Our warehouse customers still empty and fill roll cages of mixed cartons by hand, and they can't staff the evening shift. We want a battery vehicle that carries a robot arm and a short conveyor, works partly under remote control, and moves cartons between cage, conveyor and pallet.

1. Volume: 20 robots a year.
2. Cartons up to 15 kg and 300 mm deep. In a packed cage only one flat face, 250 x 150 mm or more, can be reached. The carton's centre must reach 1,700 mm from the arm's shoulder.
3. Tools mount on an ISO 9409-1-50-4-M6 face, so that our other grippers fit.
4. The conveyor takes one carton up to 400 x 400 mm, 700 to 950 mm above the floor. The carton must always come to rest at the same edge.
5. Below conveyor height, with everything that hangs on it, the robot stays within 1,350 x 900 mm in plan. Total mass is at most 450 kg, for the goods lifts.
6. It drives at 1 m/s or more on level indoor floors, and over 3 mm edges.
7. It must not tip with a full load at full reach. Nothing may stand on the floor outside its own outline.
8. Three hours' work per charge, from our 48 V chargers.
9. People walk nearby: the floor is watched on all sides, there is a stop button at each end, and a stop must not drop the carton.
10. The remote operator needs a camera view from at least 1.6 m up.
11. Battery and vehicle electrics come out without taking the arm off.
12. Build cost up to 80,000 euros each, and tooling up to 40,000 euros for the whole robot.
13. We are a small machine builder with two fitters and no assembly line.

The designer's answer:

**Fifteen kilos at 1.7 metres**

I allow 5 kg for the hand, so the tool flange must carry 20 kg. At 1.7 m that alone is 20 x 9.81 x 1.7 = 334 N m. I estimate the arm's own links at about 400 more, so the shoulder sees some 730 N m.

A lifting column with a simpler arm is the alternative. It doesn't shorten the horizontal reach, so the tipping moment stays and the column adds mass. I take a six-axis arm: 845 mm from shoulder to elbow, 734 to the wrist centre and 121 to the flange, together 1,700 mm.

**Staying upright without outriggers**

The arm stands 228 mm behind the vehicle's middle. Battery, air tank and compressors lie ahead of it, low down, with the conveyor on top. The drive wheels stand 590 mm apart. With 360 kg of robot and the carton, the sideways limit is 375 x 9.81 x 0.295 = 1,085 N m (1,200 if the robot weighs 400 kg), against 730 at rest. I estimate 850 N m when the brakes fall in at speed, which leaves a reserve of 1.28.

Two driven wheels and four casters, all rigid, would lose grip as soon as a caster stood on a 3 mm edge. So each drive wheel hangs on a sprung swing arm with 14 mm of travel each way. About 910 N presses on each wheel, and at a friction of 0.6 the pair pulls 1,090 N. An 80 mm caster needs 0.41 of its load to climb 3 mm, about 440 N for a leading pair that carries 1,070 N. The motors give 2 x 28 / 0.1 = 560 N continuously.

Springs under a reaching arm would let the robot rock. A hydraulic cylinder therefore locks each swing arm, and the casters lock too, before the arm unfolds.

**A shoulder that needs help**

The largest reducer I want to carry this high is rated at 523 N m, which is too little for 730. A larger one adds mass at the top. Instead, a coil spring inside the upper tube presses a roller on a fixed cam with 25 mm of throw. With the arm level the spring gives 97 N/mm x 95 mm = 9.2 kN, and 9.2 kN x 25 mm = 230 N m. J2 then carries 500 N m.

**Six joints on one plan**

All joints share one layout in five sizes: frameless motor, strain-wave reducer, crossed roller bearing, spring-applied brake, two encoders and a torque-sensing output flange.

- J1 lifts nothing. Carton and hand have 20 x 1.7² = 58 kg m². Doubled for the links and ramped at 1.5 rad/s², that asks 174 N m of 523. Its bearing allows 1,127 N m of tilt.
- J3 carries an estimated 303 N m of 382.
- J4's motor gives 87 N m. Its bearing sees about 268 N m from the level forearm, which a size 25 unit (156 N m) wouldn't bear. So it gets a size 32 unit, good for 580.
- J5 holds the carton 457 mm from its axis: 67 N m, and about 80 with hand and head, of 87. With the head bent square J4 sees the same 80. If the hand is also turned to the side where the forearm is offset, I estimate 88, just over J4's rating.
- J6 turns a carton held 118 mm off its axis: 17 N m, and some 22 with the hand, of 52.

**Links and covers for twenty a year**

The tooling limit rules out die casting and injection moulds. Milling from solid is the other way, but the base alone would start as a 36 kg billet. The eight links are sand-cast in A356 with 5 to 7 mm walls and 2.5 mm of stock on machined faces. The upper tube is drawn 6061, 140 x 5 mm. Even at its bored ends, through the ring of screw holes, 730 N m makes less than 20 MPa, or 60 at the holes' edges, against a fatigue strength of about 95 for 6061-T6.

Joint caps, collars and hose clips are printed in nylon powder and need no tool. The two vehicle end covers are vacuum-formed ABS from one tool. Chassis, pedestal and brackets are laser-cut and bent sheet, and the cabinet frame is sawn slotted section. Motor housings, shafts and sensors are turned.

**A hand for small carton faces**

Clamping jaws need room beside a carton, and a packed cage has none. I use suction: 24 bellows cups of 50 mm at 54 mm pitch, in four zones with an ejector each. A face of 250 x 150 mm covers eight cups when the hand is lined up on it. At 60 kPa each pulls 118 N, and I estimate that eight resist 44 N m of peel. A 15 kg carton, 300 mm deep, makes 15 x 9.81 x 0.15 = 22 N m. Each cup has a valve that closes to a 0.3 mm bleed when nothing covers it, so open cups don't empty their zone.

The ejectors use 4 x 22 = 88 Nl/min and the two compressors give 76. The 25 litre tank and the air-saving switches cover the difference. In a long leak on all four zones the pressure sinks from 5 to about 4.2 bar, where use and supply balance.

**A conveyor without a motor**

A driven belt needs a motor, a driver and guards. Seven bought wheel tracks, tilted 5.2°, push a 15 kg carton with 13 N toward a stop rail on the right. The wheels' tops lie 809 to 854 mm above the floor.

The rail is a 5 mm aluminium plate along all 536 mm of the low edge. Four single pins would leave a gap of 170 mm in the middle, through which a 150 mm wide carton can slip. The rail's top lies at 852 mm, 5 mm lower than the shoulder.

The arm holds each carton until it touches the rail. Let go 30 mm too early, a carton gains 0.3 to 0.4 J, depending on the wheels' friction, and the rail bears that. A short carton that runs down the whole deck gains about 5 J. That puts some 1.5 kN on the rail, and I don't trust its slot nuts with so much. Braked rollers must slow such a carton; they aren't in the model yet.

**Power inside, air outside**

Two 48 V cores and a data pair run through the hollow joints from board to board. The 10 mm air hose can't share J6's 12 mm bore with the tool's two 3.5 mm leads, so it runs outside in a 28 mm conduit with loops at the joints. The price is range: J1 turns 240°, and J4, J5 and J6 turn 270° each.

**Assembly and service**

Joint modules are built and run in on the bench. The fitters weld the chassis, add wheels and top plate, then build the pedestal and cabinet. The arm goes up from the base outward, and the balance spring goes in before its tube. Hand, mast and stop rail come last. The finished hand slides over an adapter and is held by four side screws.

The plugs of battery and electrics come apart through hand holes behind the side covers. With end covers and retainers off, the battery slides out at the front, and the electrics slide out at the rear on a tray.

**Check against the brief**

1. Volume: met by processes with little or no tooling.
2. Load and reach: not yet shown at 15 kg and 1,700 mm. J2 at 500 of 523 N m has a margin of only 4%, and J5 one of 8%, both on estimated masses; the sums must be redone with weighed parts. The controller keeps the carton's centre within 1,700 mm: with the hand stretched out as well, J2 would be about 6% over. It must also keep a full load out of the pose that takes J4 just over its rating, a rule that it doesn't have yet. J2, J4, J5 and the grip are to be tested.
3. Tool face: met, with four M6 on a 50 mm circle, a 63 mm spigot and a 6 mm dowel hole.
4. Conveyor: height and size met. Coming to rest at the edge: met by calculation for every carton that the arm holds until it touches the rail, since the rail has no gap and the tilt keeps 13 N on it. The rail stands 43 mm above the nearest wheels and may get in the hand's way on that side, so the arm turns a low carton until the hand is on another; to be tested. A tall carton that is lost higher up can still topple over the rail; that stays open until the deck has its braked rollers.
5. Plan size: met, about 1,190 x 800 of 1,350 x 900 mm with the rear wiring and the pendant's cable. Mass: estimated at 360 kg. The parts may add up to 400, still inside 450; to be weighed.
6. Driving: 1.2 m/s for the 1 asked, met. Edges: met by calculation, to be tested.
7. Tipping: met by calculation sideways. The backward and diagonal sums are still to be done, and all directions are to be tested. Nothing stands outside the outline: all wheels stay under the covers.
8. Running time: 48 V x 42 Ah = 2.0 kWh against an estimated 600 W for 3 h = 1.8 kWh. Met on paper when new; to be tested. Aged to 80% of its capacity, the battery gives 1.6 kWh, a miss: it needs 47 Ah, or a draw below 530 W. Whether the buyer's chargers suit its voltage and socket must be asked.
9. People: two scanners watch the floor all round, each end has a stop button, and the ejectors stay powered after a stop: met. But shoulder and mast boom pass close over the conveyor's rear edge, and only the scanners and J1's torque sensing protect a hand there. A fixed guard clear of their sweep would leave less than 360 of the conveyor's 536 mm, too little for a 400 mm carton. So the scanners' field, with only the cage and pallet in use left out, reaches 2.2 m round that gap. The arm ramps to rest in 0.4 s, and I allow 0.2 s more for scanner and controllers. In 0.6 s someone who walks at 1.6 m/s comes 1.0 m closer, and 1.2 m are for an arm stretched ahead. That covers only the gap: a carton at full reach sweeps 1.85 m from the arm's axis, so the field must grow to about 4 m, or the reach shrink while someone is near. The stopping time is to be measured before release. Whether someone can come too close unseen from behind cage or pallet must still be checked.
10. Camera: lenses at 1,785 mm, over the 1,600 asked, met.
11. Service: met, as battery and tray slide out under the beams with the arm in place.
12. Cost: not costed; parts and tooling must be priced against 80,000 and 40,000 euros before release. Sand castings, one forming tool, printed covers, bent sheet and the undriven conveyor serve it.
13. Labour: to be tested on the first robot. Bench-built modules suit two fitters.

design.py (build123d, millimetres) builds the pieces and their assembly, and ends with product, the parts list, where each made piece names the folder of its shop programs. Its other words: bodies: what moves as one, the first standing still; joins: how the copies of a body hold; joints: a tree, each at 0 in the pose drawn; stops: copies that meet at the end of a range; loops: pins that close a linkage; couples: gears, screws, belts and cables; followers: pushed along until they touch; rolls: how it runs on the floor; springs: their two ends; cables: drawn only; order: each copy with the way it comes from, and how far; show: about six seconds of the product at work; along: threaded on before the wire is fixed; carries: the load of its use; yearly: how many are made in a year; spec: the ratings, loads, sizes and flows of such a product; drives: what moves each axis; tools: tool points with their payload; tolerances: datums, sizes and fits that matter, by piece. Part 1 of 7:

FILE: design.py
"""Mobile case-handling robot: battery vehicle, compressor cabinet with roller deck, six-axis arm, suction hand and camera mast."""
import math
from collections import defaultdict
from contextlib import contextmanager
from dataclasses import dataclass
from functools import cache
from typing import NamedTuple

from build123d import *

# ================================================================ Main sizes and pose

YEARLY = 20
CARTON_KG = 15                  # 20 kg at the flange, less the hand
ARM_FOOT = (0, 228, 632)        # middle of the arm's mounting face
SHOULDER_HEIGHT = 344           # foot to J2
UPPER_ARM = 845                 # J2 to J3
FOREARM = 734                   # J3 to the wrist centre
WRIST = 121                     # wrist centre to the tool flange
TUBE_OFFSET = 245               # J1 axis to the upper tube, along J2
POSE = (219, -12.3, 111.8, 78, -40, 15)     # J1 to J6, from the arm standing straight up
# The controller's limits. Bare, J1 and J4 to J6 have no stops and turn 360 each way; the outside hoses leave them this much.
RANGES = ((150, 390), (-125, 125), (-160, 160), (-90, 180), (-135, 135), (-90, 180))

FOOT_FRAME = Pos(ARM_FOOT)
TURRET_FRAME = FOOT_FRAME * Rot(0, 0, POSE[0]) * Pos(0, 0, SHOULDER_HEIGHT)
SHOULDER_FRAME = TURRET_FRAME * Rot(0, POSE[1], 0)
ELBOW_FRAME = SHOULDER_FRAME * Pos(0, 0, UPPER_ARM)
KNUCKLE_FRAME = ELBOW_FRAME * Rot(0, POSE[2], 0)
FOREARM_FRAME = KNUCKLE_FRAME * Rot(0, 0, POSE[3])
WRIST_FRAME = FOREARM_FRAME * Pos(0, 0, FOREARM)
HEAD_FRAME = WRIST_FRAME * Rot(0, POSE[4], 0)
FLANGE_FRAME = HEAD_FRAME * Rot(0, 0, POSE[5])
HAND_FRAME = FLANGE_FRAME * Pos(0, 0, WRIST)

# Turns that point a frame's z along +x, -x, +y, -y and -z
TO_X, TO_MINUS_X, TO_Y, TO_MINUS_Y, FLIP = Rot(0, 90, 0), Rot(0, -90, 0), Rot(-90, 0, 0), Rot(90, 0, 0), Rot(180, 0, 0)
HERE = Location()
ON_FLOOR = (Align.CENTER, Align.CENTER, Align.MIN)
HANGING = (Align.CENTER, Align.CENTER, Align.MAX)
SIDES = (1, -1)

ARM_PAINT, BASE_PAINT, WHITE_PAINT = "#4d566b paint", "#b4b4b2 paint", "#ececea paint"

# ================================================================ Sketching and drilling

PITCH = {2.5: 0.45, 3: 0.5, 4: 0.7, 5: 0.8, 6: 1, 8: 1.25, 10: 1.5, 12: 1.75, 16: 2, 20: 1.5}
TAP_DRILL = {2.5: 2.05, 3: 2.5, 4: 3.3, 5: 4.2, 6: 5, 8: 6.8, 10: 8.5, 12: 10.2, 16: 14, 20: 18.5}
CLEARANCE = {2.5: 2.9, 3: 3.4, 4: 4.5, 5: 5.5, 6: 6.6, 8: 9, 10: 11, 12: 13.5, 16: 17.5}
DRILL_POINT = 0.3               # height of a 118 degree point, in diameters


def corners(points):
    """A closed outline as (start, end, signed radius) runs. A point is (u, v), (u, v, fillet radius) or (u, v, -chamfer)."""
    ends = []
    for before, point, after in zip(points[-1:] + points[:-1], points, points[1:] + points[:1]):
        corner, size = Vector(point[:2]), point[2] if len(point) > 2 else 0
        back, on = (Vector(before[:2]) - corner).normalized(), (Vector(after[:2]) - corner).normalized()
        reach = size / math.tan(math.radians(back.get_angle(on)) / 2) if size > 0 else -size
        ends.append((corner + back * reach, corner + on * reach, math.copysign(size, on.cross(back).Z) if size > 0 else 0))
    runs = [run for this, following in zip(ends, ends[1:] + ends[:1]) for run in (this, (this[1], following[0], 0))]
    return [((a.X, a.Y), (b.X, b.Y), radius) for a, b, radius in runs if (a - b).length > 1e-6]


def outline(points, plane=Plane.XY):
    """The sketch inside a closed outline."""
    with BuildSketch(plane) as sketch:
        with BuildLine():
            for start, end, radius in corners(list(points)):
                if radius:
                    RadiusArc(start, end, -radius)
                else:
                    Line(start, end)
        make_face()
    return sketch.sketch


def spin(profile, frame=HERE, mode=Mode.ADD, arc=360):
    """Revolves a (radius, height) profile about the frame's z."""
    return revolve(outline(profile, Plane(frame * Plane.XZ.location)), Axis(frame.position, Plane(frame).z_dir), arc, mode=mode)


def ring(bore, outside, z0, z1, edge=0.0):
    """The profile of a plain ring, with its edges broken."""
    return [(bore / 2, z0, -edge if bore else 0), (outside / 2, z0, -edge), (outside / 2, z1, -edge), (bore / 2, z1, -edge if bore else 0)]


def slab(points, z0, z1, frame=HERE, mode=Mode.ADD):
    """Extrudes an outline from z0 to z1 of the frame."""
    plane = Plane(frame * Pos(0, 0, min(z0, z1)))
    return extrude(outline(points, plane), abs(z1 - z0), dir=plane.z_dir, mode=mode)


def rectangle(u0, u1, v0, v1, corner=0):
    return [(u0, v0, corner), (u1, v0, corner), (u1, v1, corner), (u0, v1, corner)]


def circle_of(count, diameter, z=0, start=0):
    """Frames on a bolt circle."""
    return [Rot(0, 0, start + 360 * k / count) * Pos(diameter / 2, 0, z) for k in range(count)]


def round_rim(count, diameter, z, start=0):
    """Frames on a rim, each with its z pointing outward."""
    return [at * TO_X for at in circle_of(count, diameter, z, start)]


def grid(xs, ys, z=0):
    return [Pos(x, y, z) for x in xs for y in ys]


class Drilled(NamedTuple):
    """A drilled hole that enters at the frame's origin and runs against its z."""
    at: Location
    d: float
    depth: float
    tap: float = 0
    thread: float = 0
    sink: float = 0
    ream: float = 0


def plain(places, d, depth):
    return [Drilled(at, d, depth) for at in places]


def clear(places, m, depth):
    return plain(places, CLEARANCE[m], depth)


def sunk(places, m, depth, under=0.1):
    """For ISO 10642 heads whose tops lie at the frames, so far under the surface."""
    return [Drilled(at * Pos(0, 0, under), CLEARANCE[m], depth + under, sink=round(2.24 * m + 2 * under + 0.04, 1)) for at in places]


def tapped(places, m, thread):
    return [Drilled(at, TAP_DRILL[m], thread + 3 * PITCH[m], m, thread) for at in places]


def tapped_through(places, m, wall):
    return tapped(places, m, wall + 2 * PITCH[m] + 0.2)


def reamed(places, d, depth):
    return [Drilled(at, d - 0.2, depth + 1, ream=d) for at in places]


def drill(holes):
    """Cuts the holes from the part that is being built."""
    tools = []
    for hole in holes:
        r = hole.d / 2
        if hole.tap:
            side = [(hole.tap / 2, 0.01), (hole.tap / 2, -hole.thread), (r, -hole.thread)]
        elif hole.ream:
            side = [(hole.ream / 2, 0.01), (hole.ream / 2, 0.3 - hole.depth), (r, 0.3 - hole.depth)]
        elif hole.sink:
            side = [(hole.sink / 2 + 0.3, 0.3), (r, r - hole.sink / 2)]
        else:
            side = [(r, 0.01)]
        profile = [(0, side[0][1]), *side, (r, -hole.depth), (0, -hole.depth - DRILL_POINT * hole.d)]
        tools.append(Solid.revolve(Face(Wire.make_polygon([(u, 0, v) for u, v in profile])), 360, Axis.Z).moved(hole.at))
    add(tools, mode=Mode.SUBTRACT)


def threads(holes):
    """The tapped holes of a bought unit, as the product lists them."""
    return [{"male": False, "d": h.tap, "pitch": PITCH[h.tap], "from": point(h.at), "to": point(h.at, 0, 0, -h.thread)} for h in holes if h.tap]


def stem(m, z0, z1, at=HERE, pitch=None):
    """An outside thread of a bought unit."""
    return {"male": True, "d": m, "pitch": pitch or PITCH[m], "from": point(at, 0, 0, z0), "to": point(at, 0, 0, z1)}


def point(frame, x=0, y=0, z=0):
    return [round(v, 3) for v in (frame * Pos(x, y, z)).position]


def heading(frame, x=0, y=0, z=1):
    return [round(v, 6) for v in ((frame * Pos(x, y, z)).position - frame.position).normalized()]


# ================================================================ Standard parts: every screw and nut is set with medium threadlocker

CAP_HEAD = {2.5: (4.5, 2), 3: (5.5, 2.5), 4: (7, 3), 5: (8.5, 4), 6: (10, 5), 8: (13, 6), 10: (16, 8), 12: (18, 10)}     # head, key
BUTTON_HEAD = {3: (5.7, 2), 4: (7.6, 2.5), 5: (9.5, 3), 6: (10.5, 4)}
NUT = {4: (7, 3.2), 5: (8, 4.7), 6: (10, 5.2), 8: (13, 6.8), 10: (16, 8.4), 12: (18, 10.8), 16: (24, 14.8)}      # across flats, height
CAP, SUNK, BUTTON = "ISO4762", "ISO10642", "ISO7380"


@cache
def make_screw(standard, m, length):
    r, tip = m / 2, (m / 2, -length, -0.1 * m)
    if standard == CAP:
        head, key = CAP_HEAD[m]
        top, side = m, [(r, 0), (head / 2, 0), (head / 2, m, -0.08 * m)]
    elif standard == BUTTON:
        head, key = BUTTON_HEAD[m]
        top, side = 0.55 * m, [(r, 0), (head / 2, 0), (head / 2, 0.08 * m), (0.42 * head, 0.3 * m), (0.25 * head, 0.55 * m)]
    else:
        top, key, side = 0, BUTTON_HEAD[m][1], [(r, -0.62 * m), (1.12 * m, 0)]
    with BuildPart() as screw:
        spin([(0, -length), tip, *side, (0, top)])
        with BuildSketch(Plane.XY.offset(top)):
            RegularPolygon(key / 2, 6, major_radius=False)
        extrude(amount=-0.4 * m, mode=Mode.SUBTRACT)
    return screw.part


@cache
def make_set_screw(m, length):
    with BuildPart() as screw:
        spin(ring(0, m, -length, 0, 0.15 * m))
        with BuildSketch():
            RegularPolygon(m / 4, 6, major_radius=False)
        extrude(amount=-0.5 * m, mode=Mode.SUBTRACT)
    return screw.part


@cache
def make_nut(m):
    flats, height = NUT[m]
    with BuildPart() as nut:
        with BuildSketch():
            RegularPolygon(flats / 2, 6, major_radius=False)
            Circle(m / 2, mode=Mode.SUBTRACT)
        extrude(amount=height)
    return nut.part


@cache
def make_standoff(m, flats, length, stud):
    """Hexagon standoff: it stands on z = 0, with its stud below and a tapped hole in its top."""
    with BuildPart() as standoff:
        with BuildSketch():
            RegularPolygon(flats / 2, 6, major_radius=False)
        extrude(amount=length)
        Cylinder(m / 2, stud, align=HANGING)
        drill(tapped([Pos(0, 0, length)], m, 2 * m + 1))
    return standoff.part


def standoff_threads(m, length, stud):
    return [stem(m, 0, -stud), *threads(tapped([Pos(0, 0, length)], m, 2 * m + 1))]


@cache
def make_ring(bore, outside, width, edge=0.0):
    """Washers, dowels, bushes and seals: a ring that stands on z = 0."""
    with BuildPart() as part:
        spin(ring(bore, outside, 0, width, edge))
    return part.part


@cache
def make_bearing_ring(bore, outside, width, outer):
    """One ring of a sealed ball bearing; the outer one carries the balls and the seals."""
    split, land = bore / 2 + (outside - bore) / 6, outside / 2 - (outside - bore) / 6
    with BuildPart() as race:
        if outer:
            spin([(split + 0.05, 0.4), (land, 0.4), (land, 0), (outside / 2, 0, -0.4), (outside / 2, width, -0.4), (land, width), (land, width - 0.4), (split + 0.05, width - 0.4)])
        else:
            spin([(bore / 2, 0, -0.4), (split, 0), (split, width), (bore / 2, width, -0.4)])
    return race.part


@cache
def make_plate(length, width, height, corner=0):
    """Screens, lamps and pads: a plate that stands on z = 0."""
    with BuildPart() as plate:
        slab(rectangle(-length / 2, length / 2, -width / 2, width / 2, corner), 0, height)
    return plate.part


@cache
def make_grommet(hole, wall, depth):
    """Lines a cable's hole; its collar lies on z = 0."""
    r = hole / 2 - 0.02
    with BuildPart() as grommet:
        spin([(r - wall, wall), (r - wall, -depth), (r, -depth), (r, 0), (r + wall, 0), (r + wall, wall)])
    return grommet.part


@cache
def make_o_ring(bore, cord):
    with BuildPart() as seal:
        Torus((bore + cord) / 2, cord / 2)
    return seal.part


# ================================================================ Parts list, bodies and order of assembly

PIECES, MAKERS = {}, {}
PLACES, BODIES = defaultdict(list), defaultdict(list, vehicle=[])
JOINS, JOINTS, LOOPS, STOPS, COUPLES, DRIVES, SPRINGS, CABLES = [], [], [], [], [], [], [], []
BENCHES = [[]]                  # the order of assembly, and the groups that are being built aside


def made(name, maker, material, finish, folder=None, **more):
    PIECES[name] = {"folder": folder or name.lower().replace(" ", "_"), "material": material, "finish": finish, **more}
    MAKERS[name] = maker


def bought(name, maker, sold_as, finish=None, grams=None, **more):
    PIECES[name] = {"bought": sold_as, **({"finish": finish} if finish else {}), **({"grams": grams} if grams else {}), **more}
    MAKERS[name] = maker


def piece(name):
    maker, *sizes = MAKERS[name]
    return maker(*sizes)


def copy(name, place, body):
    """Places one copy of a piece on a body, and gives its name."""
    PLACES[name].append(place)
    BODIES[body].append(f"{name}-{len(PLACES[name])}")
    return BODIES[body][-1]


def step(copies, way=None, travel=None, **how):
    BENCHES[-1].append({"put": list(copies), **({"from": way, "travel": travel} if way and BENCHES[-1] else {}), **how})
    return copies


def put(name, place, body, way=None, travel=60, **how):
    """One copy in a step of its own; it comes along its own z unless a way is given."""
    return step([copy(name, place, body)], way or heading(place), travel, **how)[0]


def put_all(name, places, body, way=None, travel=60):
    return step([copy(name, at, body) for at in places], way or heading(places[0]), travel)


def screws(standard, m, length, places, body, aside=None):
    """Drives a screw at each frame; those that lie the same way share a step. aside: the move that brings it in front of its hole, where there is no straight way."""
    name = f"{ {CAP: 'Cap', SUNK: 'Countersunk', BUTTON: 'Button'}[standard]} screw M{m}x{length}"
    bought(name, (make_screw, standard, m, length), f"{standard} M{m}x{length}")
    ways = defaultdict(list)
    for at in places:
        ways[tuple(heading(at))].append(at)
    for way, these in ways.items():
        if aside:
            step([copy(name, at, body) for at in these], path=[[round(v * (length + 20), 3) for v in way], aside])
        else:
            put_all(name, these, body, list(way), length + 4)


def nuts(m, places, body, travel=30, path=None):
    name = f"Nut M{m}"
    bought(name, (make_nut, m), f"ISO4032 M{m}")
    return step([copy(name, at, body) for at in places], path=path) if path else put_all(name, places, body, travel=travel)


@contextmanager
def group(name, way, travel):
    """What is put inside is built aside, and then comes as one."""
    BENCHES.append([])
    yield
    steps = BENCHES.pop()
    BENCHES[-1].append({"group": name, "steps": steps})
    step(["@" + name], way, travel)


def join(first, others, how):
    JOINS.extend([first, other, how] for other in ([others] if isinstance(others, str) else others))


def hinge(name, on, moves, frame, **more):
    JOINTS.append({"name": name, "type": "hinge", "on": on, "moves": moves, "at": point(frame), "axis": heading(frame), **more})


# ================================================================ Joint modules (inside
# In a module's frame z points to the output, and z = 0 is the reducer's output face.

@dataclass(eq=False)
class Board:
    """A round drive board: outline, posts, and the circles of its encoder tracks and sockets."""
    name: str
    outside: float
    hole: float
    post_circle: float
    track_split: float          # between the output ring and the rotor ring
    track_outside: float
    socket_circle: float
    core_d: float               # of the two 48 V cores that leave the board
    lead_d: float               # the motor's three leads together
    lead_pitch: float           # of the holes that they are soldered into
    lead_hole: float
    bridge: float               # angle of the heat block under the transistors
    sink_r: float               # from this radius outward the board's underside is bare there
    sink_w: float


SMALL_BOARD = Board("Wrist drive board", 70, 21, 52, 30, 42, 58, 3.5, 3.8, 4.8, 1.6, -60, 26, 16)
LARGE_BOARD = Board("Main drive board", 102, 46, 80, 56, 68, 86, 5, 6.4, 7.2, 3, -45, 43, 40)
BOARD_THICKNESS, BOARD_POST = 1.6, 12
POST_START = 30                 # angle of the first post
MOTOR_SOCKET, BRAKE_SOCKET = 0, 180             # angles of the sockets that face the motor
BUS_IN, BUS_OUT, DATA_IN, DATA_OUT, GAUGE_SOCKET, KEYPAD_SOCKET = 110, 60, 132.5, 85, 240, 210        # and of those that face the cap
ENCODER_SOCKET, ENCODER_SOCKET_R = 150, 30      # on the main board, for J2's read head
DATA_INSET, DATA_D = 4.2, 3                     # the data sockets stand at the rim; their twisted pair
LINK_GAP, BAND_THICKNESS, PILOT_HEIGHT = 1, 1.5, 3
BRAKE_FLANGE, LEAD_HOLE, SPOKES = 3, 8, 6
SPOKE_RELIEF = 0.5                              # only a sensor's hub bears on the reducer; its spokes and its rim stand clear
PAD_GAP, PAD_T = 1, 1.25                        # between a heat block and its board; the pad before it is squeezed
HUB_TEETH, HUB_WALL, HUB_TOOTH = 12, 1.8, 1.2   # the brake's disc floats on a toothed hub
ANCHOR_DOWEL = 5
SEAT_GRIP, RIM_PLAY = 0.02, 0.14                # bearing seats are N7; a sensor's rim slides into its link
END_FLOAT, LINER = 0.2, 1                       # room behind the rotor's rear bearing; wall of the sleeve that the cables twist in


@dataclass(eq=False)
class Module:
    """One size of joint: strain-wave unit, frameless motor, brake, encoders and torque sensor."""
    size: int
    ratio: int
    rated: float
    peak: float
    watts: int
    holding: float              # N m of the brake: half as much again as the load at full reach, and through the gear less than its peak
    tilting: int                # N m that the output bearing allows
    # reducer
    flange_d: float
    case_d: float
    pilot_d: float
    length: float
    spline_h: float
    flex_d: float
    ring_d: float
    ring_h: float
    bolt_circle: float
    bolt: int
    bolts: int
    bolt_length: int
    keeper_length: int
    out_circle: float
    out_bolt: int
    out_length: int
    # shafts and bearings
    tube_d: float
    tube_bore: float
    journal: float
    bearing: int
    bearing_d: float
    bearing_w: float
    seal_w: float
    tail_bearing: tuple         # between the rotor shaft's tail and the output tube: number, outside, width
    # motor and brake
    stator_d: float
    stator_bore: float
    stator_h: float
    magnet_bore: float
    can_d: float
    foot: float
    end_screw: int
    brake_d: float
    brake_h: float
    # torque sensor, and the links on either side
    link_d: float
    rim_d: float
    rim_h: float
    rim_wall: float
    hub_h: float
    window: float
    spoke: float
    side_screw: int
    side_screws: int
    side_length: int
    seat_h: float
    board: Board
    grams: tuple                # reducer, stator, rotor, brake
    case_h: float = 0           # where the bearing is as wide as the flange, the screws pass through so much of its case

    def __post_init__(self):
        self.z_spline = -self.length
        self.z_seat = self.z_spline - self.foot
        self.z_seal = self.z_spline - PILOT_HEIGHT - 1 - self.seal_w
        self.z_web = self.z_seal - 2 - self.bearing_w
        self.z_stator = self.z_web - 2 - self.stator_h
        self.z_can = self.z_stator - 2 - PILOT_HEIGHT
        self.z_rear_bearing = self.z_can + PILOT_HEIGHT - self.bearing_w
        self.z_plate = self.z_rear_bearing - 2.5
        self.z_brake = self.z_plate - self.brake_h
        self.z_board = self.z_brake - BOARD_POST
        self.z_track = self.z_board + 2.5
        self.shaft_bore = self.tube_d + 2
        self.bearing_seat = self.bearing_d - SEAT_GRIP
        self.cam_bore = self.journal - 2
        self.spigot_d = self.tube_d + 8
        self.tube_seat = self.tube_d + 0.5
        self.z_tail = self.z_track + 4.5
        self.lead_circle = self.stator_d - LEAD_HOLE - 3
        self.window_circle = self.rim_d - 2 * self.rim_wall - self.window - 2
        self.bolt_places = circle_of(self.bolts, self.bolt_circle, self.z_spline + self.spline_h + self.case_h, 180 / self.bolts)
        self.keepers = self.bolt_places[::self.bolts // 2]
        self.mounts = [at for at in self.bolt_places if at not in self.keepers]
        self.out_places = circle_of(8, self.out_circle, start=22.5)
        self.end_circle = (self.can_d + self.stator_d) / 2
        self.end_length = 20 if self.end_screw > 3 else 16
        self.end_places = [at * FLIP for at in circle_of(4, self.end_circle, start=self.board.bridge)]     # the first also holds the heat block
        self.dowel_places = [Rot(0, 0, 22.5) * at for at in self.end_places if self.size == 45]
        self.post_places = [at * FLIP for at in circle_of(3, self.board.post_circle, self.z_brake, POST_START)]
        self.side_places = self.rim_places(self.link_d - 2 * BAND_THICKNESS - 0.8)

    def rim_places(self, d):
        """The rim's screws, one or two to each of the sensor's windows."""
        return [at for aside in ((0,) if self.side_screws == SPOKES else (-9, 9)) for at in round_rim(SPOKES, d, self.rim_h / 2, 180 / SPOKES + aside)]


SIZE_20 = Module(20, 100, 52, 107, 200, 0.8, 91,
                 flange_d=93, case_d=72, pilot_d=67, length=38, spline_h=12, flex_d=51, ring_d=50, ring_h=14, bolt_circle=82, bolt=5, bolts=8, bolt_length=30, keeper_length=20,
                 out_circle=36, out_bolt=5, out_length=16, tube_d=15, tube_bore=12, journal=25, bearing=6805, bearing_d=37, bearing_w=7, seal_w=5, tail_bearing=(6702, 21, 4),
                 stator_d=60, stator_bore=38, stator_h=22, magnet_bore=29, can_d=72, foot=9, end_screw=3, brake_d=59, brake_h=14,
                 link_d=106, rim_d=94, rim_h=13, rim_wall=8, hub_h=8, window=11, spoke=6, side_screw=4, side_screws=6, side_length=12, seat_h=12, board=SMALL_BOARD, grams=(980, 200, 60, 220))
SIZE_25 = Module(25, 100, 87, 204, 300, 1.5, 156,
                 flange_d=107, case_d=86, pilot_d=80, length=46, spline_h=14, flex_d=64, ring_d=62, ring_h=17, bolt_circle=96, bolt=5, bolts=8, bolt_length=35, keeper_length=20,
                 out_circle=44, out_bolt=6, out_length=20, tube_d=20, tube_bore=16, journal=30, bearing=6806, bearing_d=42, bearing_w=7, seal_w=5, tail_bearing=(6704, 27, 4),
                 stator_d=69, stator_bore=44, stator_h=30, magnet_bore=34, can_d=82, foot=9, end_screw=3, brake_d=68, brake_h=16,
                 link_d=146, rim_d=132, rim_h=13, rim_wall=9, hub_h=10, window=22, spoke=9, side_screw=4, side_screws=12, side_length=12, seat_h=14, board=SMALL_BOARD, grams=(1500, 300, 90, 320))
SIZE_32 = Module(32, 100, 87, 204, 300, 1.5, 580,    # the hollow-shaft version, chosen for its wide bearing; the torques are those that its motor gives
                 flange_d=142, case_d=122, pilot_d=105, length=57, spline_h=18, flex_d=81, ring_d=110, ring_h=21, bolt_circle=132, bolt=5, bolts=12, bolt_length=65, keeper_length=50,
                 out_circle=58, out_bolt=8, out_length=25, tube_d=20, tube_bore=16, journal=30, bearing=6806, bearing_d=42, bearing_w=7, seal_w=5, tail_bearing=(6704, 27, 4),
                 stator_d=69, stator_bore=44, stator_h=30, magnet_bore=34, can_d=82, foot=10, end_screw=3, brake_d=68, brake_h=16,
                 link_d=149, rim_d=135, rim_h=15, rim_wall=9, hub_h=12, window=20, spoke=11, side_screw=4, side_screws=12, side_length=12, seat_h=13, board=SMALL_BOARD, grams=(3200, 300, 90, 320), case_h=24)
SIZE_40 = Module(40, 160, 382, 841, 900, 3, 369,     # the light version, with an aluminium case
                 flange_d=160, case_d=127, pilot_d=120, length=66, spline_h=20, flex_d=101, ring_d=96, ring_h=24, bolt_circle=144, bolt=8, bolts=12, bolt_length=45, keeper_length=30,
                 out_circle=68, out_bolt=10, out_length=30, tube_d=25, tube_bore=21, journal=35, bearing=6807, bearing_d=47, bearing_w=7, seal_w=7, tail_bearing=(6705, 32, 4),
                 stator_d=100, stator_bore=58, stator_h=36, magnet_bore=40, can_d=118, foot=11, end_screw=4, brake_d=98, brake_h=18,
                 link_d=186, rim_d=170, rim_h=18, rim_wall=11, hub_h=14, window=26, spoke=17, side_screw=6, side_screws=12, side_length=16, seat_h=15, board=LARGE_BOARD, grams=(3500, 720, 190, 600))
SIZE_45 = Module(45, 160, 523, 1147, 1200, 5, 1127,  # the hollow-shaft version, with its wide bearing
                 flange_d=190, case_d=168, pilot_d=140, length=72, spline_h=24, flex_d=114, ring_d=154, ring_h=26, bolt_circle=180, bolt=6, bolts=18, bolt_length=90, keeper_length=70,
                 out_circle=82, out_bolt=10, out_length=30, tube_d=45, tube_bore=39, journal=60, bearing=6812, bearing_d=78, bearing_w=10, seal_w=8, tail_bearing=(6709, 55, 6),
                 stator_d=115, stator_bore=80, stator_h=42, magnet_bore=65, can_d=136, foot=12, end_screw=5, brake_d=104, brake_h=22,
                 link_d=224, rim_d=210, rim_h=20, rim_wall=13, hub_h=15, window=30, spoke=22, side_screw=6, side_screws=12, side_length=16, seat_h=17, board=LARGE_BOARD, grams=(7000, 1000, 280, 950), case_h=38)
MODULES = (SIZE_20, SIZE_25, SIZE_32, SIZE_40, SIZE_45)
TUBE_COLLAR = (-PILOT_HEIGHT - 2.5, -PILOT_HEIGHT - 0.5)        # the output tube's collar lies under the sensor's spigot
O_RING_CORD = 1.5


def level(places, z):
    """The same frames, moved along the module's axis to the height z."""
    return [Pos(0, 0, z - at.position.Z) * at for at in places]


def motor_housing_profile(j):
    seat, front = j.bearing_seat / 2, j.z_web + j.bearing_w
    return [(j.flange_d / 2, j.z_spline, -0.5), (j.pilot_d / 2 + 0.02, j.z_spline, -0.5), (j.pilot_d / 2 + 0.02, j.z_seal + j.seal_w), (seat, j.z_seal + j.seal_w, -0.5), (seat, j.z_seal),
            (seat - 1.8, j.z_seal), (seat - 1.8, front), (seat, front), (seat, j.z_web, -0.5), (j.stator_d / 2 - 1.5, j.z_web), (j.stator_d / 2 - 1.5, j.z_web - 2), (j.stator_d / 2 + 0.03, j.z_web - 2),
            (j.stator_d / 2 + 0.03, j.z_can, -0.5), (j.can_d / 2 - 0.03, j.z_can, -0.5), (j.can_d / 2 - 0.03, j.z_seat), (j.flange_d / 2, j.z_seat, -0.5)]


def motor_housing_holes(j):
    return (clear(level(j.mounts, j.z_spline), j.bolt, j.foot) + tapped_through(level(j.keepers, j.z_spline), j.bolt, j.foot) + tapped(level(j.end_places, j.z_can), j.end_screw, 13)
            + reamed(level(j.dowel_places, j.z_can), ANCHOR_DOWEL, 13))


@cache
def make_motor_housing(j):
    with BuildPart() as housing:
        spin(motor_housing_profile(j))
        drill(motor_housing_holes(j))
    return housing.part


def end_plate_profile(j):
    seat, front = j.bearing_seat / 2, j.z_can + PILOT_HEIGHT
    return [(j.stator_d / 2, front, -0.5), (seat, front, -0.5), (seat, j.z_rear_bearing - END_FLOAT), (seat - 1.8, j.z_rear_bearing - END_FLOAT), (seat - 1.8, j.z_plate, -0.3),
            (j.can_d / 2 - 0.25, j.z_plate, -0.5), (j.can_d / 2 - 0.25, j.z_can, -0.3), (j.stator_d / 2, j.z_can)]


def end_plate_holes(j):
    depth = j.z_can + PILOT_HEIGHT - j.z_plate
    return clear(level(j.end_places, j.z_plate), j.end_screw, depth) + plain([Pos(j.lead_circle / 2, 0, j.z_plate) * FLIP], LEAD_HOLE, depth) + reamed(level(j.dowel_places, j.z_plate), ANCHOR_DOWEL, depth)


@cache
def make_end_plate(j):
    with BuildPart() as plate:
        spin(end_plate_profile(j))
        drill(end_plate_holes(j))
    return plate.part


def rotor_shaft_profile(j):
    bore, journal, cam, body = j.shaft_bore / 2, j.journal / 2 + 0.005, j.cam_bore / 2 + 0.02, j.magnet_bore / 2 - 0.02
    front, rear, (_, seat_d, seat_w) = j.z_spline + j.spline_h - 2, j.z_rear_bearing + j.bearing_w, j.tail_bearing
    seat = (seat_d - SEAT_GRIP / 2) / 2
    return [(bore, front, -0.3), (cam, front, -0.5), (cam, j.z_spline - 2), (journal, j.z_spline - 2, -0.4), (journal, j.z_web), (body, j.z_web), (body, j.z_web - 3), (body + 1.5, j.z_web - 3), (body + 1.5, j.z_web - 6),
            (body, j.z_web - 6), (body, rear, -0.4), (journal, rear), (journal, j.z_tail, -0.4), (seat, j.z_tail, -0.3), (seat, j.z_tail + seat_w), (seat - 1, j.z_tail + seat_w), (seat - 1, j.z_tail + seat_w + 1),
            (bore, j.z_tail + seat_w + 1)]


@cache
def make_rotor_shaft(j):
    with BuildPart() as shaft:
        spin(rotor_shaft_profile(j))
    return shaft.part


def output_tube_profile(j):
    """Collar, press seat, shank and the shoulder for the encoder's ring, all turned in one holding."""
    bore, seat, shank, track, (under, top) = j.tube_bore / 2, j.tube_seat / 2 + 0.025, j.tube_d / 2 - 0.01, j.tube_d / 2 - 0.5, TUBE_COLLAR
    return [(bore, top, -0.5), (j.tube_d / 2 + 2, top, -0.3), (j.tube_d / 2 + 2, under), (seat, under), (seat, 1 - j.ring_h), (shank, -j.ring_h), (shank, j.z_track + 4.6), (shank - 0.15, j.z_track + 4),
            (track, j.z_track + 4), (track, j.z_track, -0.3), (bore, j.z_track, -0.3)]


@cache
def make_output_tube(j):
    """Turns with the output: it carries the output encoder's ring, and keeps the cables off the rotor."""
    with BuildPart() as tube:
        spin(output_tube_profile(j))
    return tube.part


@cache
def make_v_ring(j):
    """Stretched on the output tube; its lip runs on the rotor shaft's end and keeps the grease from the encoders."""
    r = j.tube_d / 2
    with BuildPart() as seal:
        spin([(0.975 * r, 5), (r + 2, 5), (r + 2, 2.8), (r + 1, 2.4), (r + 3.4, 0.3), (r + 3, -0.2), (0.975 * r, 2)])
    return seal.part


def torque_sensor_profile(j):
    bore, hub, rim = j.tube_bore / 2 + LINER, (j.window_circle - j.window) / 2 - 1.5, (j.rim_d - RIM_PLAY) / 2
    return [(bore, j.hub_h, -1), (bore, -PILOT_HEIGHT, -0.5), (j.spigot_d / 2 - 0.015, -PILOT_HEIGHT, -0.5), (j.spigot_d / 2 - 0.015, 0), (hub, 0), (hub, SPOKE_RELIEF),
            (rim, SPOKE_RELIEF, -0.5), (rim, j.rim_h, -0.8), (j.rim_d / 2 - j.rim_wall, j.rim_h, -0.5), (j.rim_d / 2 - j.rim_wall, j.hub_h)]


def window_span(j):
    """Degrees between the centres of a window's round ends."""
    return 360 / SPOKES - 2 * math.degrees(math.asin((j.window + j.spoke) / j.window_circle))


def torque_sensor_holes(j):
    return clear(level(j.out_places, j.hub_h), j.out_bolt, j.hub_h)


def torque_sensor_side_holes(j):
    return tapped_through(j.rim_places(j.rim_d), j.side_screw, j.rim_wall + 1.5)


@cache
def make_torque_sensor(j):
    """The output flange; its rim carries the next link. A 45 degree rosette reads the shear in each spoke: the six add up to the joint's torque, and side loads and tilt cancel."""
    span = window_span(j)
    with BuildPart() as sensor:
        spin(torque_sensor_profile(j))
        with BuildSketch():
            for k in range(SPOKES):
                SlotArc(Edge.make_circle(j.window_circle / 2, start_angle=(k + 0.5) * 360 / SPOKES - span / 2, end_angle=(k + 0.5) * 360 / SPOKES + span / 2), j.window)
        extrude(amount=j.hub_h, mode=Mode.SUBTRACT)
        drill(torque_sensor_holes(j) + torque_sensor_side_holes(j))
    return sensor.part


@cache
def make_strain_gauge():
    with BuildPart() as gauge:
        Box(8, 4.5, 1, align=ON_FLOOR)
    return gauge.part


@cache
def make_gap_band(j):
    """Covers the rim screws, and closes the gap between the links to 0.2."""
    with BuildPart() as band:
        spin(ring(j.link_d - 2 * BAND_THICKNESS, j.link_d, 0.2 - LINK_GAP, j.rim_h - 0.2))
    return band.part


@cache
def make_circular_spline(j):
    teeth, pilot, groove = j.flex_d / 2 + 0.1, j.pilot_d / 2, j.z_spline - PILOT_HEIGHT / 2
    floor = pilot + 0.02 - O_RING_CORD * 0.85
    with BuildPart() as spline:
        spin([(teeth, j.z_spline + j.spline_h), (teeth, j.z_spline - PILOT_HEIGHT), (pilot, j.z_spline - PILOT_HEIGHT), (pilot, groove - 1), (floor, groove - 1), (floor, groove + 1), (pilot, groove + 1),
              (pilot, j.z_spline), (j.flange_d / 2, j.z_spline, -0.5), (j.flange_d / 2, j.z_spline + j.spline_h, -0.5)])
        drill(clear(level(j.bolt_places, j.z_spline + j.spline_h), j.bolt, j.spline_h))
    return spline.part


@cache
def make_roller_outer_ring(j):
    """Outer ring of the crossed roller bearing, with its V race and the case round the flexspline."""
    bore, room, mid, race = j.ring_d / 2 + 0.05, max(j.flex_d, j.ring_d) / 2 + 2, -j.ring_h / 2, j.ring_h / 5
    with BuildPart() as case:
        spin([(bore, -LINK_GAP), (bore, mid + race), (bore + race, mid), (bore, mid - race), (bore, 1 - j.ring_h), (room, 1 - j.ring_h), (room, j.z_spline + j.spline_h),
              (j.case_d / 2, j.z_spline + j.spline_h), (j.case_d / 2, -LINK_GAP, -0.8)])
        if j.case_h:
            spin(ring(j.case_d - 1, j.flange_d, j.z_spline + j.spline_h, j.z_spline + j.spline_h + j.case_h))
            drill(clear(j.bolt_places, j.bolt, j.case_h))
    return case.part


def roller_inner_ring_holes(j):
    return tapped(j.out_places, j.out_bolt, j.out_length - j.hub_h + 1)


@cache
def make_roller_inner_ring(j):
    """Inner ring of the crossed roller bearing, with its rollers."""
    outside, mid, race = j.ring_d / 2, -j.ring_h / 2, j.ring_h / 5
    with BuildPart() as output:
        spin([(j.spigot_d / 2, 0, -0.5), (j.spigot_d / 2, TUBE_COLLAR[0]), (j.tube_seat / 2, TUBE_COLLAR[0], -0.4), (j.tube_seat / 2, -j.ring_h), (outside, -j.ring_h),
              (outside, mid - race), (outside + race, mid), (outside, mid + race), (outside, 0, -0.5)])
        drill(roller_inner_ring_holes(j))
    return output.part


@cache
def make_flexspline(j):
    r, wall, floor = j.flex_d / 2, 1, -j.ring_h
    with BuildPart() as cup:
        spin([(j.spigot_d / 2, floor), (r / 2 + 6, floor), (r / 2 + 6, floor - 1), (r, floor - 1, 2), (r, j.z_spline), (r - wall, j.z_spline), (r - wall, floor - 1 - wall, 1),
              (r / 2 + 6, floor - 1 - wall), (r / 2 + 6, floor - 4), (j.spigot_d / 2, floor - 4)])
    return cup.part


def puller_holes(j):
    return tapped(circle_of(2, (j.cam_bore + j.flex_d) / 2 - 3, j.z_spline + j.spline_h - 2), 4, 5)


@cache
def make_wave_generator(j):
    r, front, rear = j.flex_d / 2 - 1.05, j.z_spline + j.spline_h - 2, j.z_spline - 2
    with BuildPart() as cam:
        spin([(j.cam_bore / 2, front, -0.3), (j.cam_bore / 2, rear, -0.3), (j.cam_bore / 2 + 5, rear), (j.cam_bore / 2 + 5, j.z_spline + 1), (r, j.z_spline + 1, -0.5), (r, front, -0.5)])
        drill(puller_holes(j))
    return cam.part


@cache
def make_stator(j):
    """Laminated stack, with its potted windings at both ends."""
    bore, r, front, rear = j.stator_bore / 2, j.stator_d / 2, j.z_web - 2, j.z_stator
    with BuildPart() as stator:
        spin([(bore + 1, front, 1), (bore + 1, front - 4), (bore, front - 4), (bore, rear + 4), (bore + 1, rear + 4), (bore + 1, rear, 1), (r, rear, -0.5), (r, front, -0.5)])
    return stator.part


@cache
def make_rotor(j):
    with BuildPart() as magnets:
        spin(ring(j.magnet_bore, j.stator_bore - 1, j.z_stator + 4, j.z_web - 6, 0.3))
    return magnets.part


def brake_holes(j):
    return tapped(j.post_places, 3, 7) + clear(level(j.end_places, j.z_plate - BRAKE_FLANGE), j.end_screw, BRAKE_FLANGE) + plain(level(j.dowel_places, j.z_plate - BRAKE_FLANGE), ANCHOR_DOWEL + 0.5, BRAKE_FLANGE)


@cache
def make_brake_body(j):
    """Coil, springs and armature, with a groove for the motor's leads."""
    bore, room = j.journal / 2 + 3.5, j.lead_circle / 2 - LEAD_HOLE / 2 - 0.5
    with BuildPart() as brake:
        spin([(j.can_d / 2 - 0.25, j.z_plate), (bore, j.z_plate), (bore, j.z_plate - 2), (room, j.z_plate - 2), (room, j.z_plate - 5), (bore, j.z_plate - 5), (bore, j.z_brake),
              (j.brake_d / 2, j.z_brake, -0.5), (j.brake_d / 2, j.z_plate - BRAKE_FLANGE), (j.can_d / 2 - 0.25, j.z_plate - BRAKE_FLANGE)])
        slab(rectangle(min(j.lead_circle, j.board.socket_circle + 4) / 2 - LEAD_HOLE / 2, j.can_d, -LEAD_HOLE / 2, LEAD_HOLE / 2, 3), j.z_brake, j.z_plate, mode=Mode.SUBTRACT)
        drill(brake_holes(j))
    return brake.part


def hub_teeth(j, play=0.0):
    root, tip, pitch = j.journal / 2 + HUB_WALL + play, j.journal / 2 + HUB_WALL + HUB_TOOTH + play, 2 * math.pi / HUB_TEETH
    return [(r * math.cos((k + share) * pitch), r * math.sin((k + share) * pitch)) for k in range(HUB_TEETH) for r, share in ((root, 0), (tip, 0.1), (tip, 0.5), (root, 0.6))]


@cache
def make_brake_hub(j):
    """Pressed on until its nose meets the rear bearing's inner ring."""
    with BuildPart() as hub:
        slab(hub_teeth(j), j.z_plate - 11, j.z_plate - 0.5)
        spin(ring(0, j.journal + 3, j.z_plate - 0.5, j.z_rear_bearing))
        spin(ring(0, j.journal - 0.03, j.z_plate - 11, j.z_rear_bearing), mode=Mode.SUBTRACT)
    return hub.part


@cache
def make_brake_disc(j):
    """It slides on the hub's teeth, and finds its own place between armature and flange."""
    with BuildPart() as disc:
        spin(ring(0, j.lead_circle - LEAD_HOLE - 2, j.z_plate - 4.85, j.z_plate - 2.15))
        slab(hub_teeth(j, 0.05), j.z_plate - 5, j.z_plate - 2, mode=Mode.SUBTRACT)
    return disc.part


@cache
def make_rotor_track(j):
    split, bore = j.board.track_split / 2, j.journal / 2 + 0.03
    with BuildPart() as track:
        spin([(split + 0.5, j.z_track), (j.board.track_outside / 2, j.z_track), (j.board.track_outside / 2, j.z_track + 8.5), (bore, j.z_track + 8.5), (bore, j.z_track + 4.5), (split + 0.5, j.z_track + 4.5)])
    return track.part


@cache
def make_output_track(j):
    with BuildPart() as track:
        spin(ring(j.tube_d - 0.97, j.board.track_split - 1, j.z_track, j.z_track + 4))
    return track.part


def board_posts(board):
    return circle_of(3, board.post_circle, start=-POST_START)


@cache
def make_drive_board(board):
    with BuildPart() as laminate:
        with BuildSketch():
            Circle(board.outside / 2)
            Circle(board.hole / 2, mode=Mode.SUBTRACT)
            with Locations(board_posts(board)):
                Circle(1.6, mode=Mode.SUBTRACT)
            with Locations((board.socket_circle / 2 - 0.5, 0)), GridLocations(0, board.lead_pitch, 1, 3):
                Circle(board.lead_hole / 2, mode=Mode.SUBTRACT)
        extrude(amount=BOARD_THICKNESS)
    return laminate.part


@cache
def make_read_head(j):
    """J2's two encoder sensors, on a ring with three ears."""
    with BuildPart() as head:
        with BuildSketch():
            Circle(j.board.track_outside / 2 + 3)
            with Locations(board_posts(j.board)):
                SlotOverall(14, 8)
                Circle(1.6, mode=Mode.SUBTRACT)
            Circle(j.board.hole / 2, mode=Mode.SUBTRACT)
        extrude(amount=BOARD_THICKNESS)
    return head.part


# A heat block reaches round the brake, clear of its coil, from the bridge's transistors down to the brake's flange, on which an end screw clamps its foot.
# From transistors to housing it has 4 K/W on the main board and 6 K/W at the wrist
HEAT_BLOCK_SCREWS = {SIZE_20: (35, 14), SIZE_25: (35, 19), SIZE_40: (40, 20), SIZE_45: (40, 20)}       # length, and height of the head's seat; size 32 has the motor, and so the block, of size 25


def heat_block_height(j):
    return j.brake_h - BRAKE_FLANGE + BOARD_POST - PAD_GAP


def heat_block_profile(j):
    foot, rim, lip, top = j.brake_d / 2 + 0.5, j.can_d / 2 - 0.25, j.brake_h - BRAKE_FLANGE + 1, heat_block_height(j)
    return [(foot, 0), (rim, 0), (rim, top), (j.board.sink_r, top), (j.board.sink_r, lip), (foot, lip)]


def heat_block_seat(j):
    """Under its screw's head, at the floor of a slot."""
    return Pos(j.end_circle / 2, 0, HEAT_BLOCK_SCREWS[j][1])


def sector(profile, width):
    """The part of a ring that lies along +x, between two parallel ends."""
    spin(profile)
    slab(rectangle(0, 2 * max(r for r, _ in profile), -width / 2, width / 2), -1, 1 + max(z for _, z in profile), mode=Mode.INTERSECT)


@cache
def make_heat_block(j):
    seat = heat_block_seat(j)
    with BuildPart() as block:
        sector(heat_block_profile(j), j.board.sink_w)
        with BuildSketch(Plane(seat)):
            SlotCenterPoint((10, 0), (0, 0), 2 * j.end_screw)
        extrude(amount=BOARD_POST, mode=Mode.SUBTRACT)
        drill(clear([seat], j.end_screw, seat.position.Z))
    return block.part


@cache
def make_heat_pad(board):
    with BuildPart() as pad:
        sector([corner[:2] for corner in ring(2 * board.sink_r, board.outside - 1, 0, PAD_T)], board.sink_w)
    return pad.part


def list_module(j):
    n, seal = j.size, j.pilot_d - 2.5
    reducer, stator, rotor, brake = j.grams
    unit = f"strain wave reducer unit size {n}, {j.ratio}:1, sealed, with {j.ring_d} mm crossed roller output bearing for {j.tilting} N m of tilt"
    motor = f"frameless brushless servo motor {j.stator_d} x {j.stator_h}, 48 V {j.watts} W"
    holding = f"spring-applied brake {j.brake_d} x {j.brake_h}, {j.holding} N m, 24 V 8 W"
    bearing = f"ball bearing {j.bearing} 2RS, {j.journal} x {j.bearing_d} x {j.bearing_w}"
    tail, *tail_sizes = j.tail_bearing
    made(f"Motor housing {n}", (make_motor_housing, j), "aluminium 6061-T6", "aluminium")
    made(f"End plate {n}", (make_end_plate, j), "aluminium 6061-T6", "aluminium")
    made(f"Rotor shaft {n}", (make_rotor_shaft, j), "alloy steel 42CrMo4", "steel")
    made(f"Output tube {n}", (make_output_tube, j), "aluminium 6061-T6", "aluminium")
    made(f"Torque sensor {n}", (make_torque_sensor, j), "aluminium 7075-T6", "aluminium")
    bought(f"Circular spline {n}", (make_circular_spline, j), unit, "steel", round(0.35 * reducer), material="steel")
    bought(f"Roller outer ring {n}", (make_roller_outer_ring, j), unit, "blackened steel", round(0.28 * reducer), material="steel")
    bought(f"Roller inner ring {n}", (make_roller_inner_ring, j), unit, "steel", round(0.2 * reducer), material="steel", threads=threads(roller_inner_ring_holes(j)))
    bought(f"Flexspline {n}", (make_flexspline, j), unit, "steel", material="steel")
    bought(f"Wave generator {n}", (make_wave_generator, j), unit, "steel", round(0.14 * reducer), material="steel", threads=threads(puller_holes(j)))
    bought(f"Stator {n}", (make_stator, j), motor, "copper", stator, material="steel")
    bought(f"Rotor {n}", (make_rotor, j), motor, "blackened steel", rotor, material="steel")
    bought(f"Brake {n}", (make_brake_body, j), holding, "zinc steel", round(0.9 * brake), material="steel", threads=threads(brake_holes(j)))
    bought(f"Brake disc {n}", (make_brake_disc, j), holding, "blackened steel", material="steel")
    bought(f"Brake hub {n}", (make_brake_hub, j), holding, "steel", material="steel")
    for which in ("outer", "inner"):
        bought(f"Bearing {tail} {which} ring", (make_bearing_ring, j.tube_d, *tail_sizes, which == "outer"), "ball bearing {} ZZ, {} x {} x {}".format(tail, j.tube_d, *tail_sizes), "steel", material="steel")
    bought(f"Bearing {j.bearing} outer ring", (make_bearing_ring, j.journal, j.bearing_d, j.bearing_w, True), bearing, "steel", material="steel")
    bought(f"Bearing {j.bearing} inner ring", (make_bearing_ring, j.journal, j.bearing_d, j.bearing_w, False), bearing, "steel", material="steel")
    bought(f"Shaft seal {n}", (make_ring, j.journal + 0.02, j.bearing_d, j.seal_w, 0.4), f"radial shaft seal {j.journal} x {j.bearing_d} x {j.seal_w}, NBR", "black rubber", material="rubber NBR")
    bought(f"V-ring {n}", (make_v_ring, j), f"V-ring seal for a {j.tube_d} mm shaft, NBR", "black rubber", material="rubber NBR")
    bought(f"Cable sleeve {n}", (make_ring, j.tube_bore, j.tube_bore + 2 * LINER - 0.04, j.hub_h + PILOT_HEIGHT + 1), f"insulating sleeve {j.tube_bore} x {j.tube_bore + 2 * LINER}, nylon", "white plastic", material="PA6")
    bought(f"Reducer O-ring {n}", (make_o_ring, seal, O_RING_CORD), f"ORING {seal}x{O_RING_CORD}")
    bought(f"Rotor encoder ring {n}", (make_rotor_track, j), f"magnetic encoder ring {j.board.track_outside} mm, bore {j.journal}", "#3a302c plastic", material="aluminium")
    bought(f"Output encoder ring {n}", (make_output_track, j), f"absolute magnetic encoder ring {j.board.track_split - 1} mm, bore {j.tube_d - 1}", "#3a302c plastic", material="aluminium")


for module in MODULES:
    list_module(module)
for drive_board in (SMALL_BOARD, LARGE_BOARD):
    made(drive_board.name, (make_drive_board, drive_board), "FR4", "green")
    bought(f"{drive_board.name} pad", (make_heat_pad, drive_board), f"self-adhesive thermal gap pad {PAD_T} mm, 6 W/mK, insulating, cut to size", "#8fa3b8 rubber", material="silicone")
for module in HEAT_BLOCK_SCREWS:
    made(f"Heat block {module.size}", (make_heat_block, module), "aluminium 6061-T6", "aluminium")
bought("Encoder read head", (make_read_head, SIZE_45), "ring read head for two magnetic encoder rings, 3.3 V, SPI, with a 400 mm lead and plug", "green", 15, material="FR4")
bought("Lead sleeve", (make_ring, 6.6, LEAD_HOLE - 0.04, 9.5), "insulating sleeve 6.6 x 8, nylon", "white plastic", material="PA6")
bought("Strain gauge", (make_strain_gauge,), "foil shear rosette, two grids at 45 degrees, 1000 ohm, with solder terminals", "#b9772a plastic", material="PET")
bought("Board standoff", (make_standoff, 3, 5.5, BOARD_POST, 6), f"hexagon standoff M3 x {BOARD_POST}, male and female", "brass", material="brass", threads=standoff_threads(3, BOARD_POST, 6))


def socket(j, angle):
    """A socket on the board's rear side, with z pointing away from the board."""
    r = j.board.outside / 2 - DATA_INSET if angle in (DATA_IN, DATA_OUT) else j.board.socket_circle / 2
    return Rot(0, 0, angle) * Pos(r, 0, j.z_board - BOARD_THICKNESS) * FLIP


def fit_heat_block(j, frame, body):
    """Its foot lies on thermal paste."""
    like = SIZE_25 if j is SIZE_32 else j
    foot = frame * Rot(0, 0, j.board.bridge) * Pos(0, 0, j.z_plate - BRAKE_FLANGE) * FLIP
    block = put(f"Heat block {like.size}", foot, body, travel=40)
    screws(CAP, j.end_screw, HEAT_BLOCK_SCREWS[like][0], [foot * heat_block_seat(like)], body)
    join(block, put(f"{j.board.name} pad", foot * Pos(0, 0, heat_block_height(j)), body, travel=20), "glue")

def build_module(axis, j, frame, out_frame, on, moves, reach, speed, behind=None):
    """Builds a joint's module aside, screws it into its housing and fits the torque sensor. frame turns with the housing, out_frame with the next link.
    behind fits what closes the module's rear; such a module carries a read head, and its drive board lies elsewhere."""
    n, rotor = j.size, f"{axis} rotor"
    front, rear = heading(frame), heading(frame, z=-1)

    def ball_bearing(z):
        place = frame * Pos(0, 0, z)
        return step([copy(f"Bearing {j.bearing} outer ring", place, on), copy(f"Bearing {j.bearing} inner ring", place, rotor)], rear, 80)

    with group(f"{axis} module", front, 240):
        housing = put(f"Motor housing {n}", frame, on)
        stator = put(f"Stator {n}", frame, on, rear)
        front_bearing = ball_bearing(j.z_web)
        with group(f"{axis} rotor", rear, 140):
            shaft = put(f"Rotor shaft {n}", frame, rotor)
            magnets = put(f"Rotor {n}", frame, rotor, rear, 100)
        rear_bearing = ball_bearing(j.z_rear_bearing)
        plate = put(f"End plate {n}", frame, on, rear)
        join(plate, put("Lead sleeve", frame * Pos(j.lead_circle / 2, 0, j.z_plate), on, rear, 15), "glue")
        if behind:
            join(housing, put_all("Anchor dowel", [frame * at for at in level(j.dowel_places, j.z_can + 13)], on, travel=35), "press")
        hub = put(f"Brake hub {n}", frame, rotor, rear)
        step([copy(f"Brake {n}", frame, on), copy(f"Brake disc {n}", frame, rotor)], rear, 60)
        if not behind:
            screws(CAP, j.end_screw, j.end_length, [frame * at for at in level(j.end_places[1:], j.z_plate - BRAKE_FLANGE)], on)
            fit_heat_block(j, frame, on)
        seal = put(f"Shaft seal {n}", frame * Pos(0, 0, j.z_seal), on)
        cam = put(f"Wave generator {n}", frame, rotor)      # pressed to its shoulder, with the shaft's tail on the anvil
        with group(f"{axis} reducer", front, 200):
            *_, output, flexspline = step([copy(f"Circular spline {n}", frame, on), copy(f"Roller outer ring {n}", frame, on), copy(f"Roller inner ring {n}", out_frame, moves), copy(f"Flexspline {n}", out_frame, moves)])
            put(f"Reducer O-ring {n}", frame * Pos(0, 0, j.z_spline - PILOT_HEIGHT / 2), on, rear, 10)
            tube = put(f"Output tube {n}", out_frame, moves, front, 200)
            v_ring = put(f"V-ring {n}", out_frame * Pos(0, 0, j.z_spline + j.spline_h - 2), moves, rear, 150)
        screws(CAP, j.bolt, j.keeper_length, [frame * at for at in j.keepers], on)
        tail_at = frame * Pos(0, 0, j.z_tail)
        tail_bearing = step([copy(f"Bearing {j.tail_bearing[0]} outer ring", tail_at, rotor), copy(f"Bearing {j.tail_bearing[0]} inner ring", tail_at, moves)], rear, 20)
        rotor_track = put(f"Rotor encoder ring {n}", frame, rotor, rear, 20)
        output_track = put(f"Output encoder ring {n}", out_frame, moves, rear, 20)
        put_all("Board standoff", [frame * at for at in j.post_places], on, travel=20)
        put("Encoder read head" if behind else j.board.name, frame * Pos(0, 0, j.z_board) * FLIP, on, travel=20)
        screws(CAP, 3, 8, [frame * at for at in level(j.post_places, j.z_board - BOARD_THICKNESS)], on)
        if behind:
            behind()
    screws(CAP, j.bolt, j.bolt_length, [frame * at for at in j.mounts], on)
    with group(f"{axis} sensor", front, 160 if behind else 30):
        sensor = put(f"Torque sensor {n}", out_frame, moves)
        join(sensor, put_all("Strain gauge", [out_frame * at for at in circle_of(SPOKES, j.window_circle, j.hub_h)], moves, travel=15), "glue")
        join(sensor, put(f"Cable sleeve {n}", out_frame * Pos(0, 0, -PILOT_HEIGHT), moves, travel=25), "glue")
    screws(CAP, j.out_bolt, j.out_length, [out_frame * at for at in level(j.out_places, j.hub_h)], moves)

    join(housing, stator, "glue")
    join(housing, [front_bearing[0], seal], "press")
    join(plate, rear_bearing[0], "press")
    join(shaft, [magnets, rotor_track], "glue")
    join(shaft, [front_bearing[1], rear_bearing[1], tail_bearing[0], hub, cam], "press")
    join(tube, [tail_bearing[1], output_track], "glue")
    join(tube, [output, v_ring], "press")
    hinge(axis, on, moves, frame, range=reach)
    hinge(rotor, on, rotor, frame)
    COUPLES.append({"follows": rotor, "drive": axis, "ratio": -j.ratio, "between": [cam, flexspline], "unit": True})
    DRIVES.append({"joint": axis, "by": [stator, magnets], "rated": j.rated, "peak": j.peak, "speed": speed, "brake": True})


def close_joint(j, out_frame, link, body, band):
    """Screws the next link to the sensor's rim, and stretches the band over the screws."""
    places = [out_frame * at for at in j.side_places]
    low = [at for at in places if j is SIZE_45 and heading(at)[2] < -0.5]
    screws(SUNK, j.side_screw, j.side_length, [at for at in places if at not in low], body)
    screws(SUNK, j.side_screw, j.side_length, low, body, [round(400 * v, 3) for v in heading(TURRET_FRAME, -1, 0, 0)])
    join(link, step([copy(band, out_frame, body)], in_place="wound"), "glue")


# ================================================================ Links of the arm
# Each casting is a skin less a room, parted on x = 0; its seats are then milled and its holes drilled.

STOCK = 2.5                     # left on cast faces that are machined
WALL, THIN_WALL, LIP, BLEND = 6, 5, 12, 12

# Each module's frame in the housing that holds it; the next link's socket has the same frame
J1_HEIGHT = 205
J1_IN_BASE, J1_IN_TURRET = Pos(0, 0, J1_HEIGHT), Pos(0, 0, J1_HEIGHT - SHOULDER_HEIGHT)
J2_PLANE, J3_PLANE, J4_PLANE, J5_PLANE, J6_PLANE = 138, 105, 110, 127, 73
J2_AT, J3_AT, J4_AT = Pos(0, J2_PLANE, 0) * TO_Y, Pos(0, J3_PLANE, 0) * TO_MINUS_Y, Pos(0, 0, J4_PLANE)
J5_AT, J6_AT = Pos(0, J5_PLANE, 0) * TO_MINUS_Y, Pos(0, 0, J6_PLANE)

# The slanted seams of the caps: z points out of the casting, y along the seam's long axis
SHOULDER_R, ELBOW_R, KNUCKLE_R, WRIST_R, HEAD_R = 119, 93, 76, 73, 62
SHOULDER_SLANT, ELBOW_SLANT, KNUCKLE_SLANT, WRIST_SLANT, HEAD_SLANT = 20, 20, 20, 24, 15
SHOULDER_SEAM = Pos(0, 300, 0) * Rot(-90 - SHOULDER_SLANT, 0, 0)
ELBOW_SEAM = Pos(0, 298, 0) * Rot(-90 + ELBOW_SLANT, 0, 0)
KNUCKLE_SEAM = Pos(0, 0, -64) * Rot(180 - KNUCKLE_SLANT, 0, 0)
WRIST_SEAM = Pos(0, 276, 0) * Rot(-90 + WRIST_SLANT, 0, 0)
HEAD_SEAM = Pos(0, 0, -56) * Rot(180 - HEAD_SLANT, 0, 0)
TURRET_TOP, TURRET_TOP_R = 122, 86
CAP_LAND, CAP_SCREW, CAP_FLANGE, CAP_WALL, CAP_POCKET = 16, 3, 5, 3, 6.2

TUBE_D, TUBE_WALL, SPIGOT_LENGTH = 140, 5, 45
TUBE_START, TUBE_END = 150, 733
TUBE_SEAT_D = 131               # both ends are bored; screwed and not bonded, the tube lifts off the counterbalance for service
SPIGOT_R = TUBE_SEAT_D / 2 - 0.04
TUBE_SCREWS, TUBE_SCREW_AT = 12, 24
LEAD_IN = 1                     # on the links' spigots and in the bores that take them
GUIDE_PILOT_D, GUIDE_PILOT_H = 100, 4       # centres the counterbalance's guide plate in the shoulder, and takes its side load
SHOULDER_NECK = Pos(0, TUBE_OFFSET, TUBE_START)
ELBOW_NECK = Pos(0, TUBE_OFFSET, TUBE_END - UPPER_ARM) * FLIP
SHOULDER_NECK_R, ELBOW_NECK_R, SHOULDER_BORE_R, ELBOW_BORE_R = 89, 79, 48, 55

WRIST_OFFSET = 226              # J4 axis to the end of the curved forearm
SLEEVE_START, SLEEVE_END, SLEEVE_D, SLEEVE_BORE, SLEEVE_SCREWS = 567, 617, 98, 84, 8
WRIST_NECK = Pos(0, WRIST_OFFSET, SLEEVE_END - FOREARM) * FLIP
FOREARM_END = Pos(0, WRIST_OFFSET, SLEEVE_END)
WRIST_SPIGOT, WRIST_NECK_R = 40, 73
# Sections of the forearm: z, middle in y, half width in x, half width in y
FOREARM_ROWS = [(134, 0, 73.5, 73.5), (160, 1, 69.5, 69.5), (195, 5, 66, 66.5), (240, 20, 62, 66), (285, 46, 57, 67), (330, 82, 53, 68), (375, 122, 50, 67), (420, 162, 48, 62),
                (460, 194, 48, 56), (495, 212, 49, 52), (520, 219, 50, 50.5), (545, 223, 50, 50.5), (SLEEVE_START, WRIST_OFFSET, 50.5, 50.5)]

FOOT_R, FOOT_H, FOOT_CIRCLE, FOOT_BOLTS = 145, 18, 266, 8
MAST_PAD_X, MAST_PAD = -122, (-38, 38, -108, -44)       # the turret's pad for the mast: y0, y1, z0, z1
MAST_PAD_SCREWS = [Pos(MAST_PAD_X, y, z) * TO_MINUS_X for y in (-22, 22) for z in (-94, -58)]
CAM_WEB, CAM_BEARING = (200, 222), (35, 72, 17)         # web across the shoulder for the counterbalance; ball bearing 6207
TIE_CIRCLE = 113


class Milled(NamedTuple):
    """A ring that is milled from a casting: from radius r0 to r1, down to the depth under the frame. fit names the wall that is finished, and lead is that wall's chamfer."""
    at: Location
    r0: float
    r1: float
    depth: float
    fit: str = ""
    lead: float = 0


def lead_in(at, r, side, size=LEAD_IN):
    """Chamfers the mouth of a bore (side 1) or the end of a spigot (-1) that lies in the frame's plane."""
    spin([(r + side * (size + 0.5), 0.5), (r - side * 0.5, 0.5), (r - side * 0.5, -size - 0.5)], at, Mode.SUBTRACT)


def seat_cuts(j, at):
    """Face and pilot bore for a module."""
    return [Milled(at, 0, j.flange_d / 2 + 1, -j.z_seat), Milled(at, 0, j.can_d / 2, j.seat_h + 1 - j.z_seat, "bore")]


def seat_holes(j, at):
    return tapped_through([at * place for place in level(j.mounts, j.z_seat)], j.bolt, j.seat_h + 0.8)
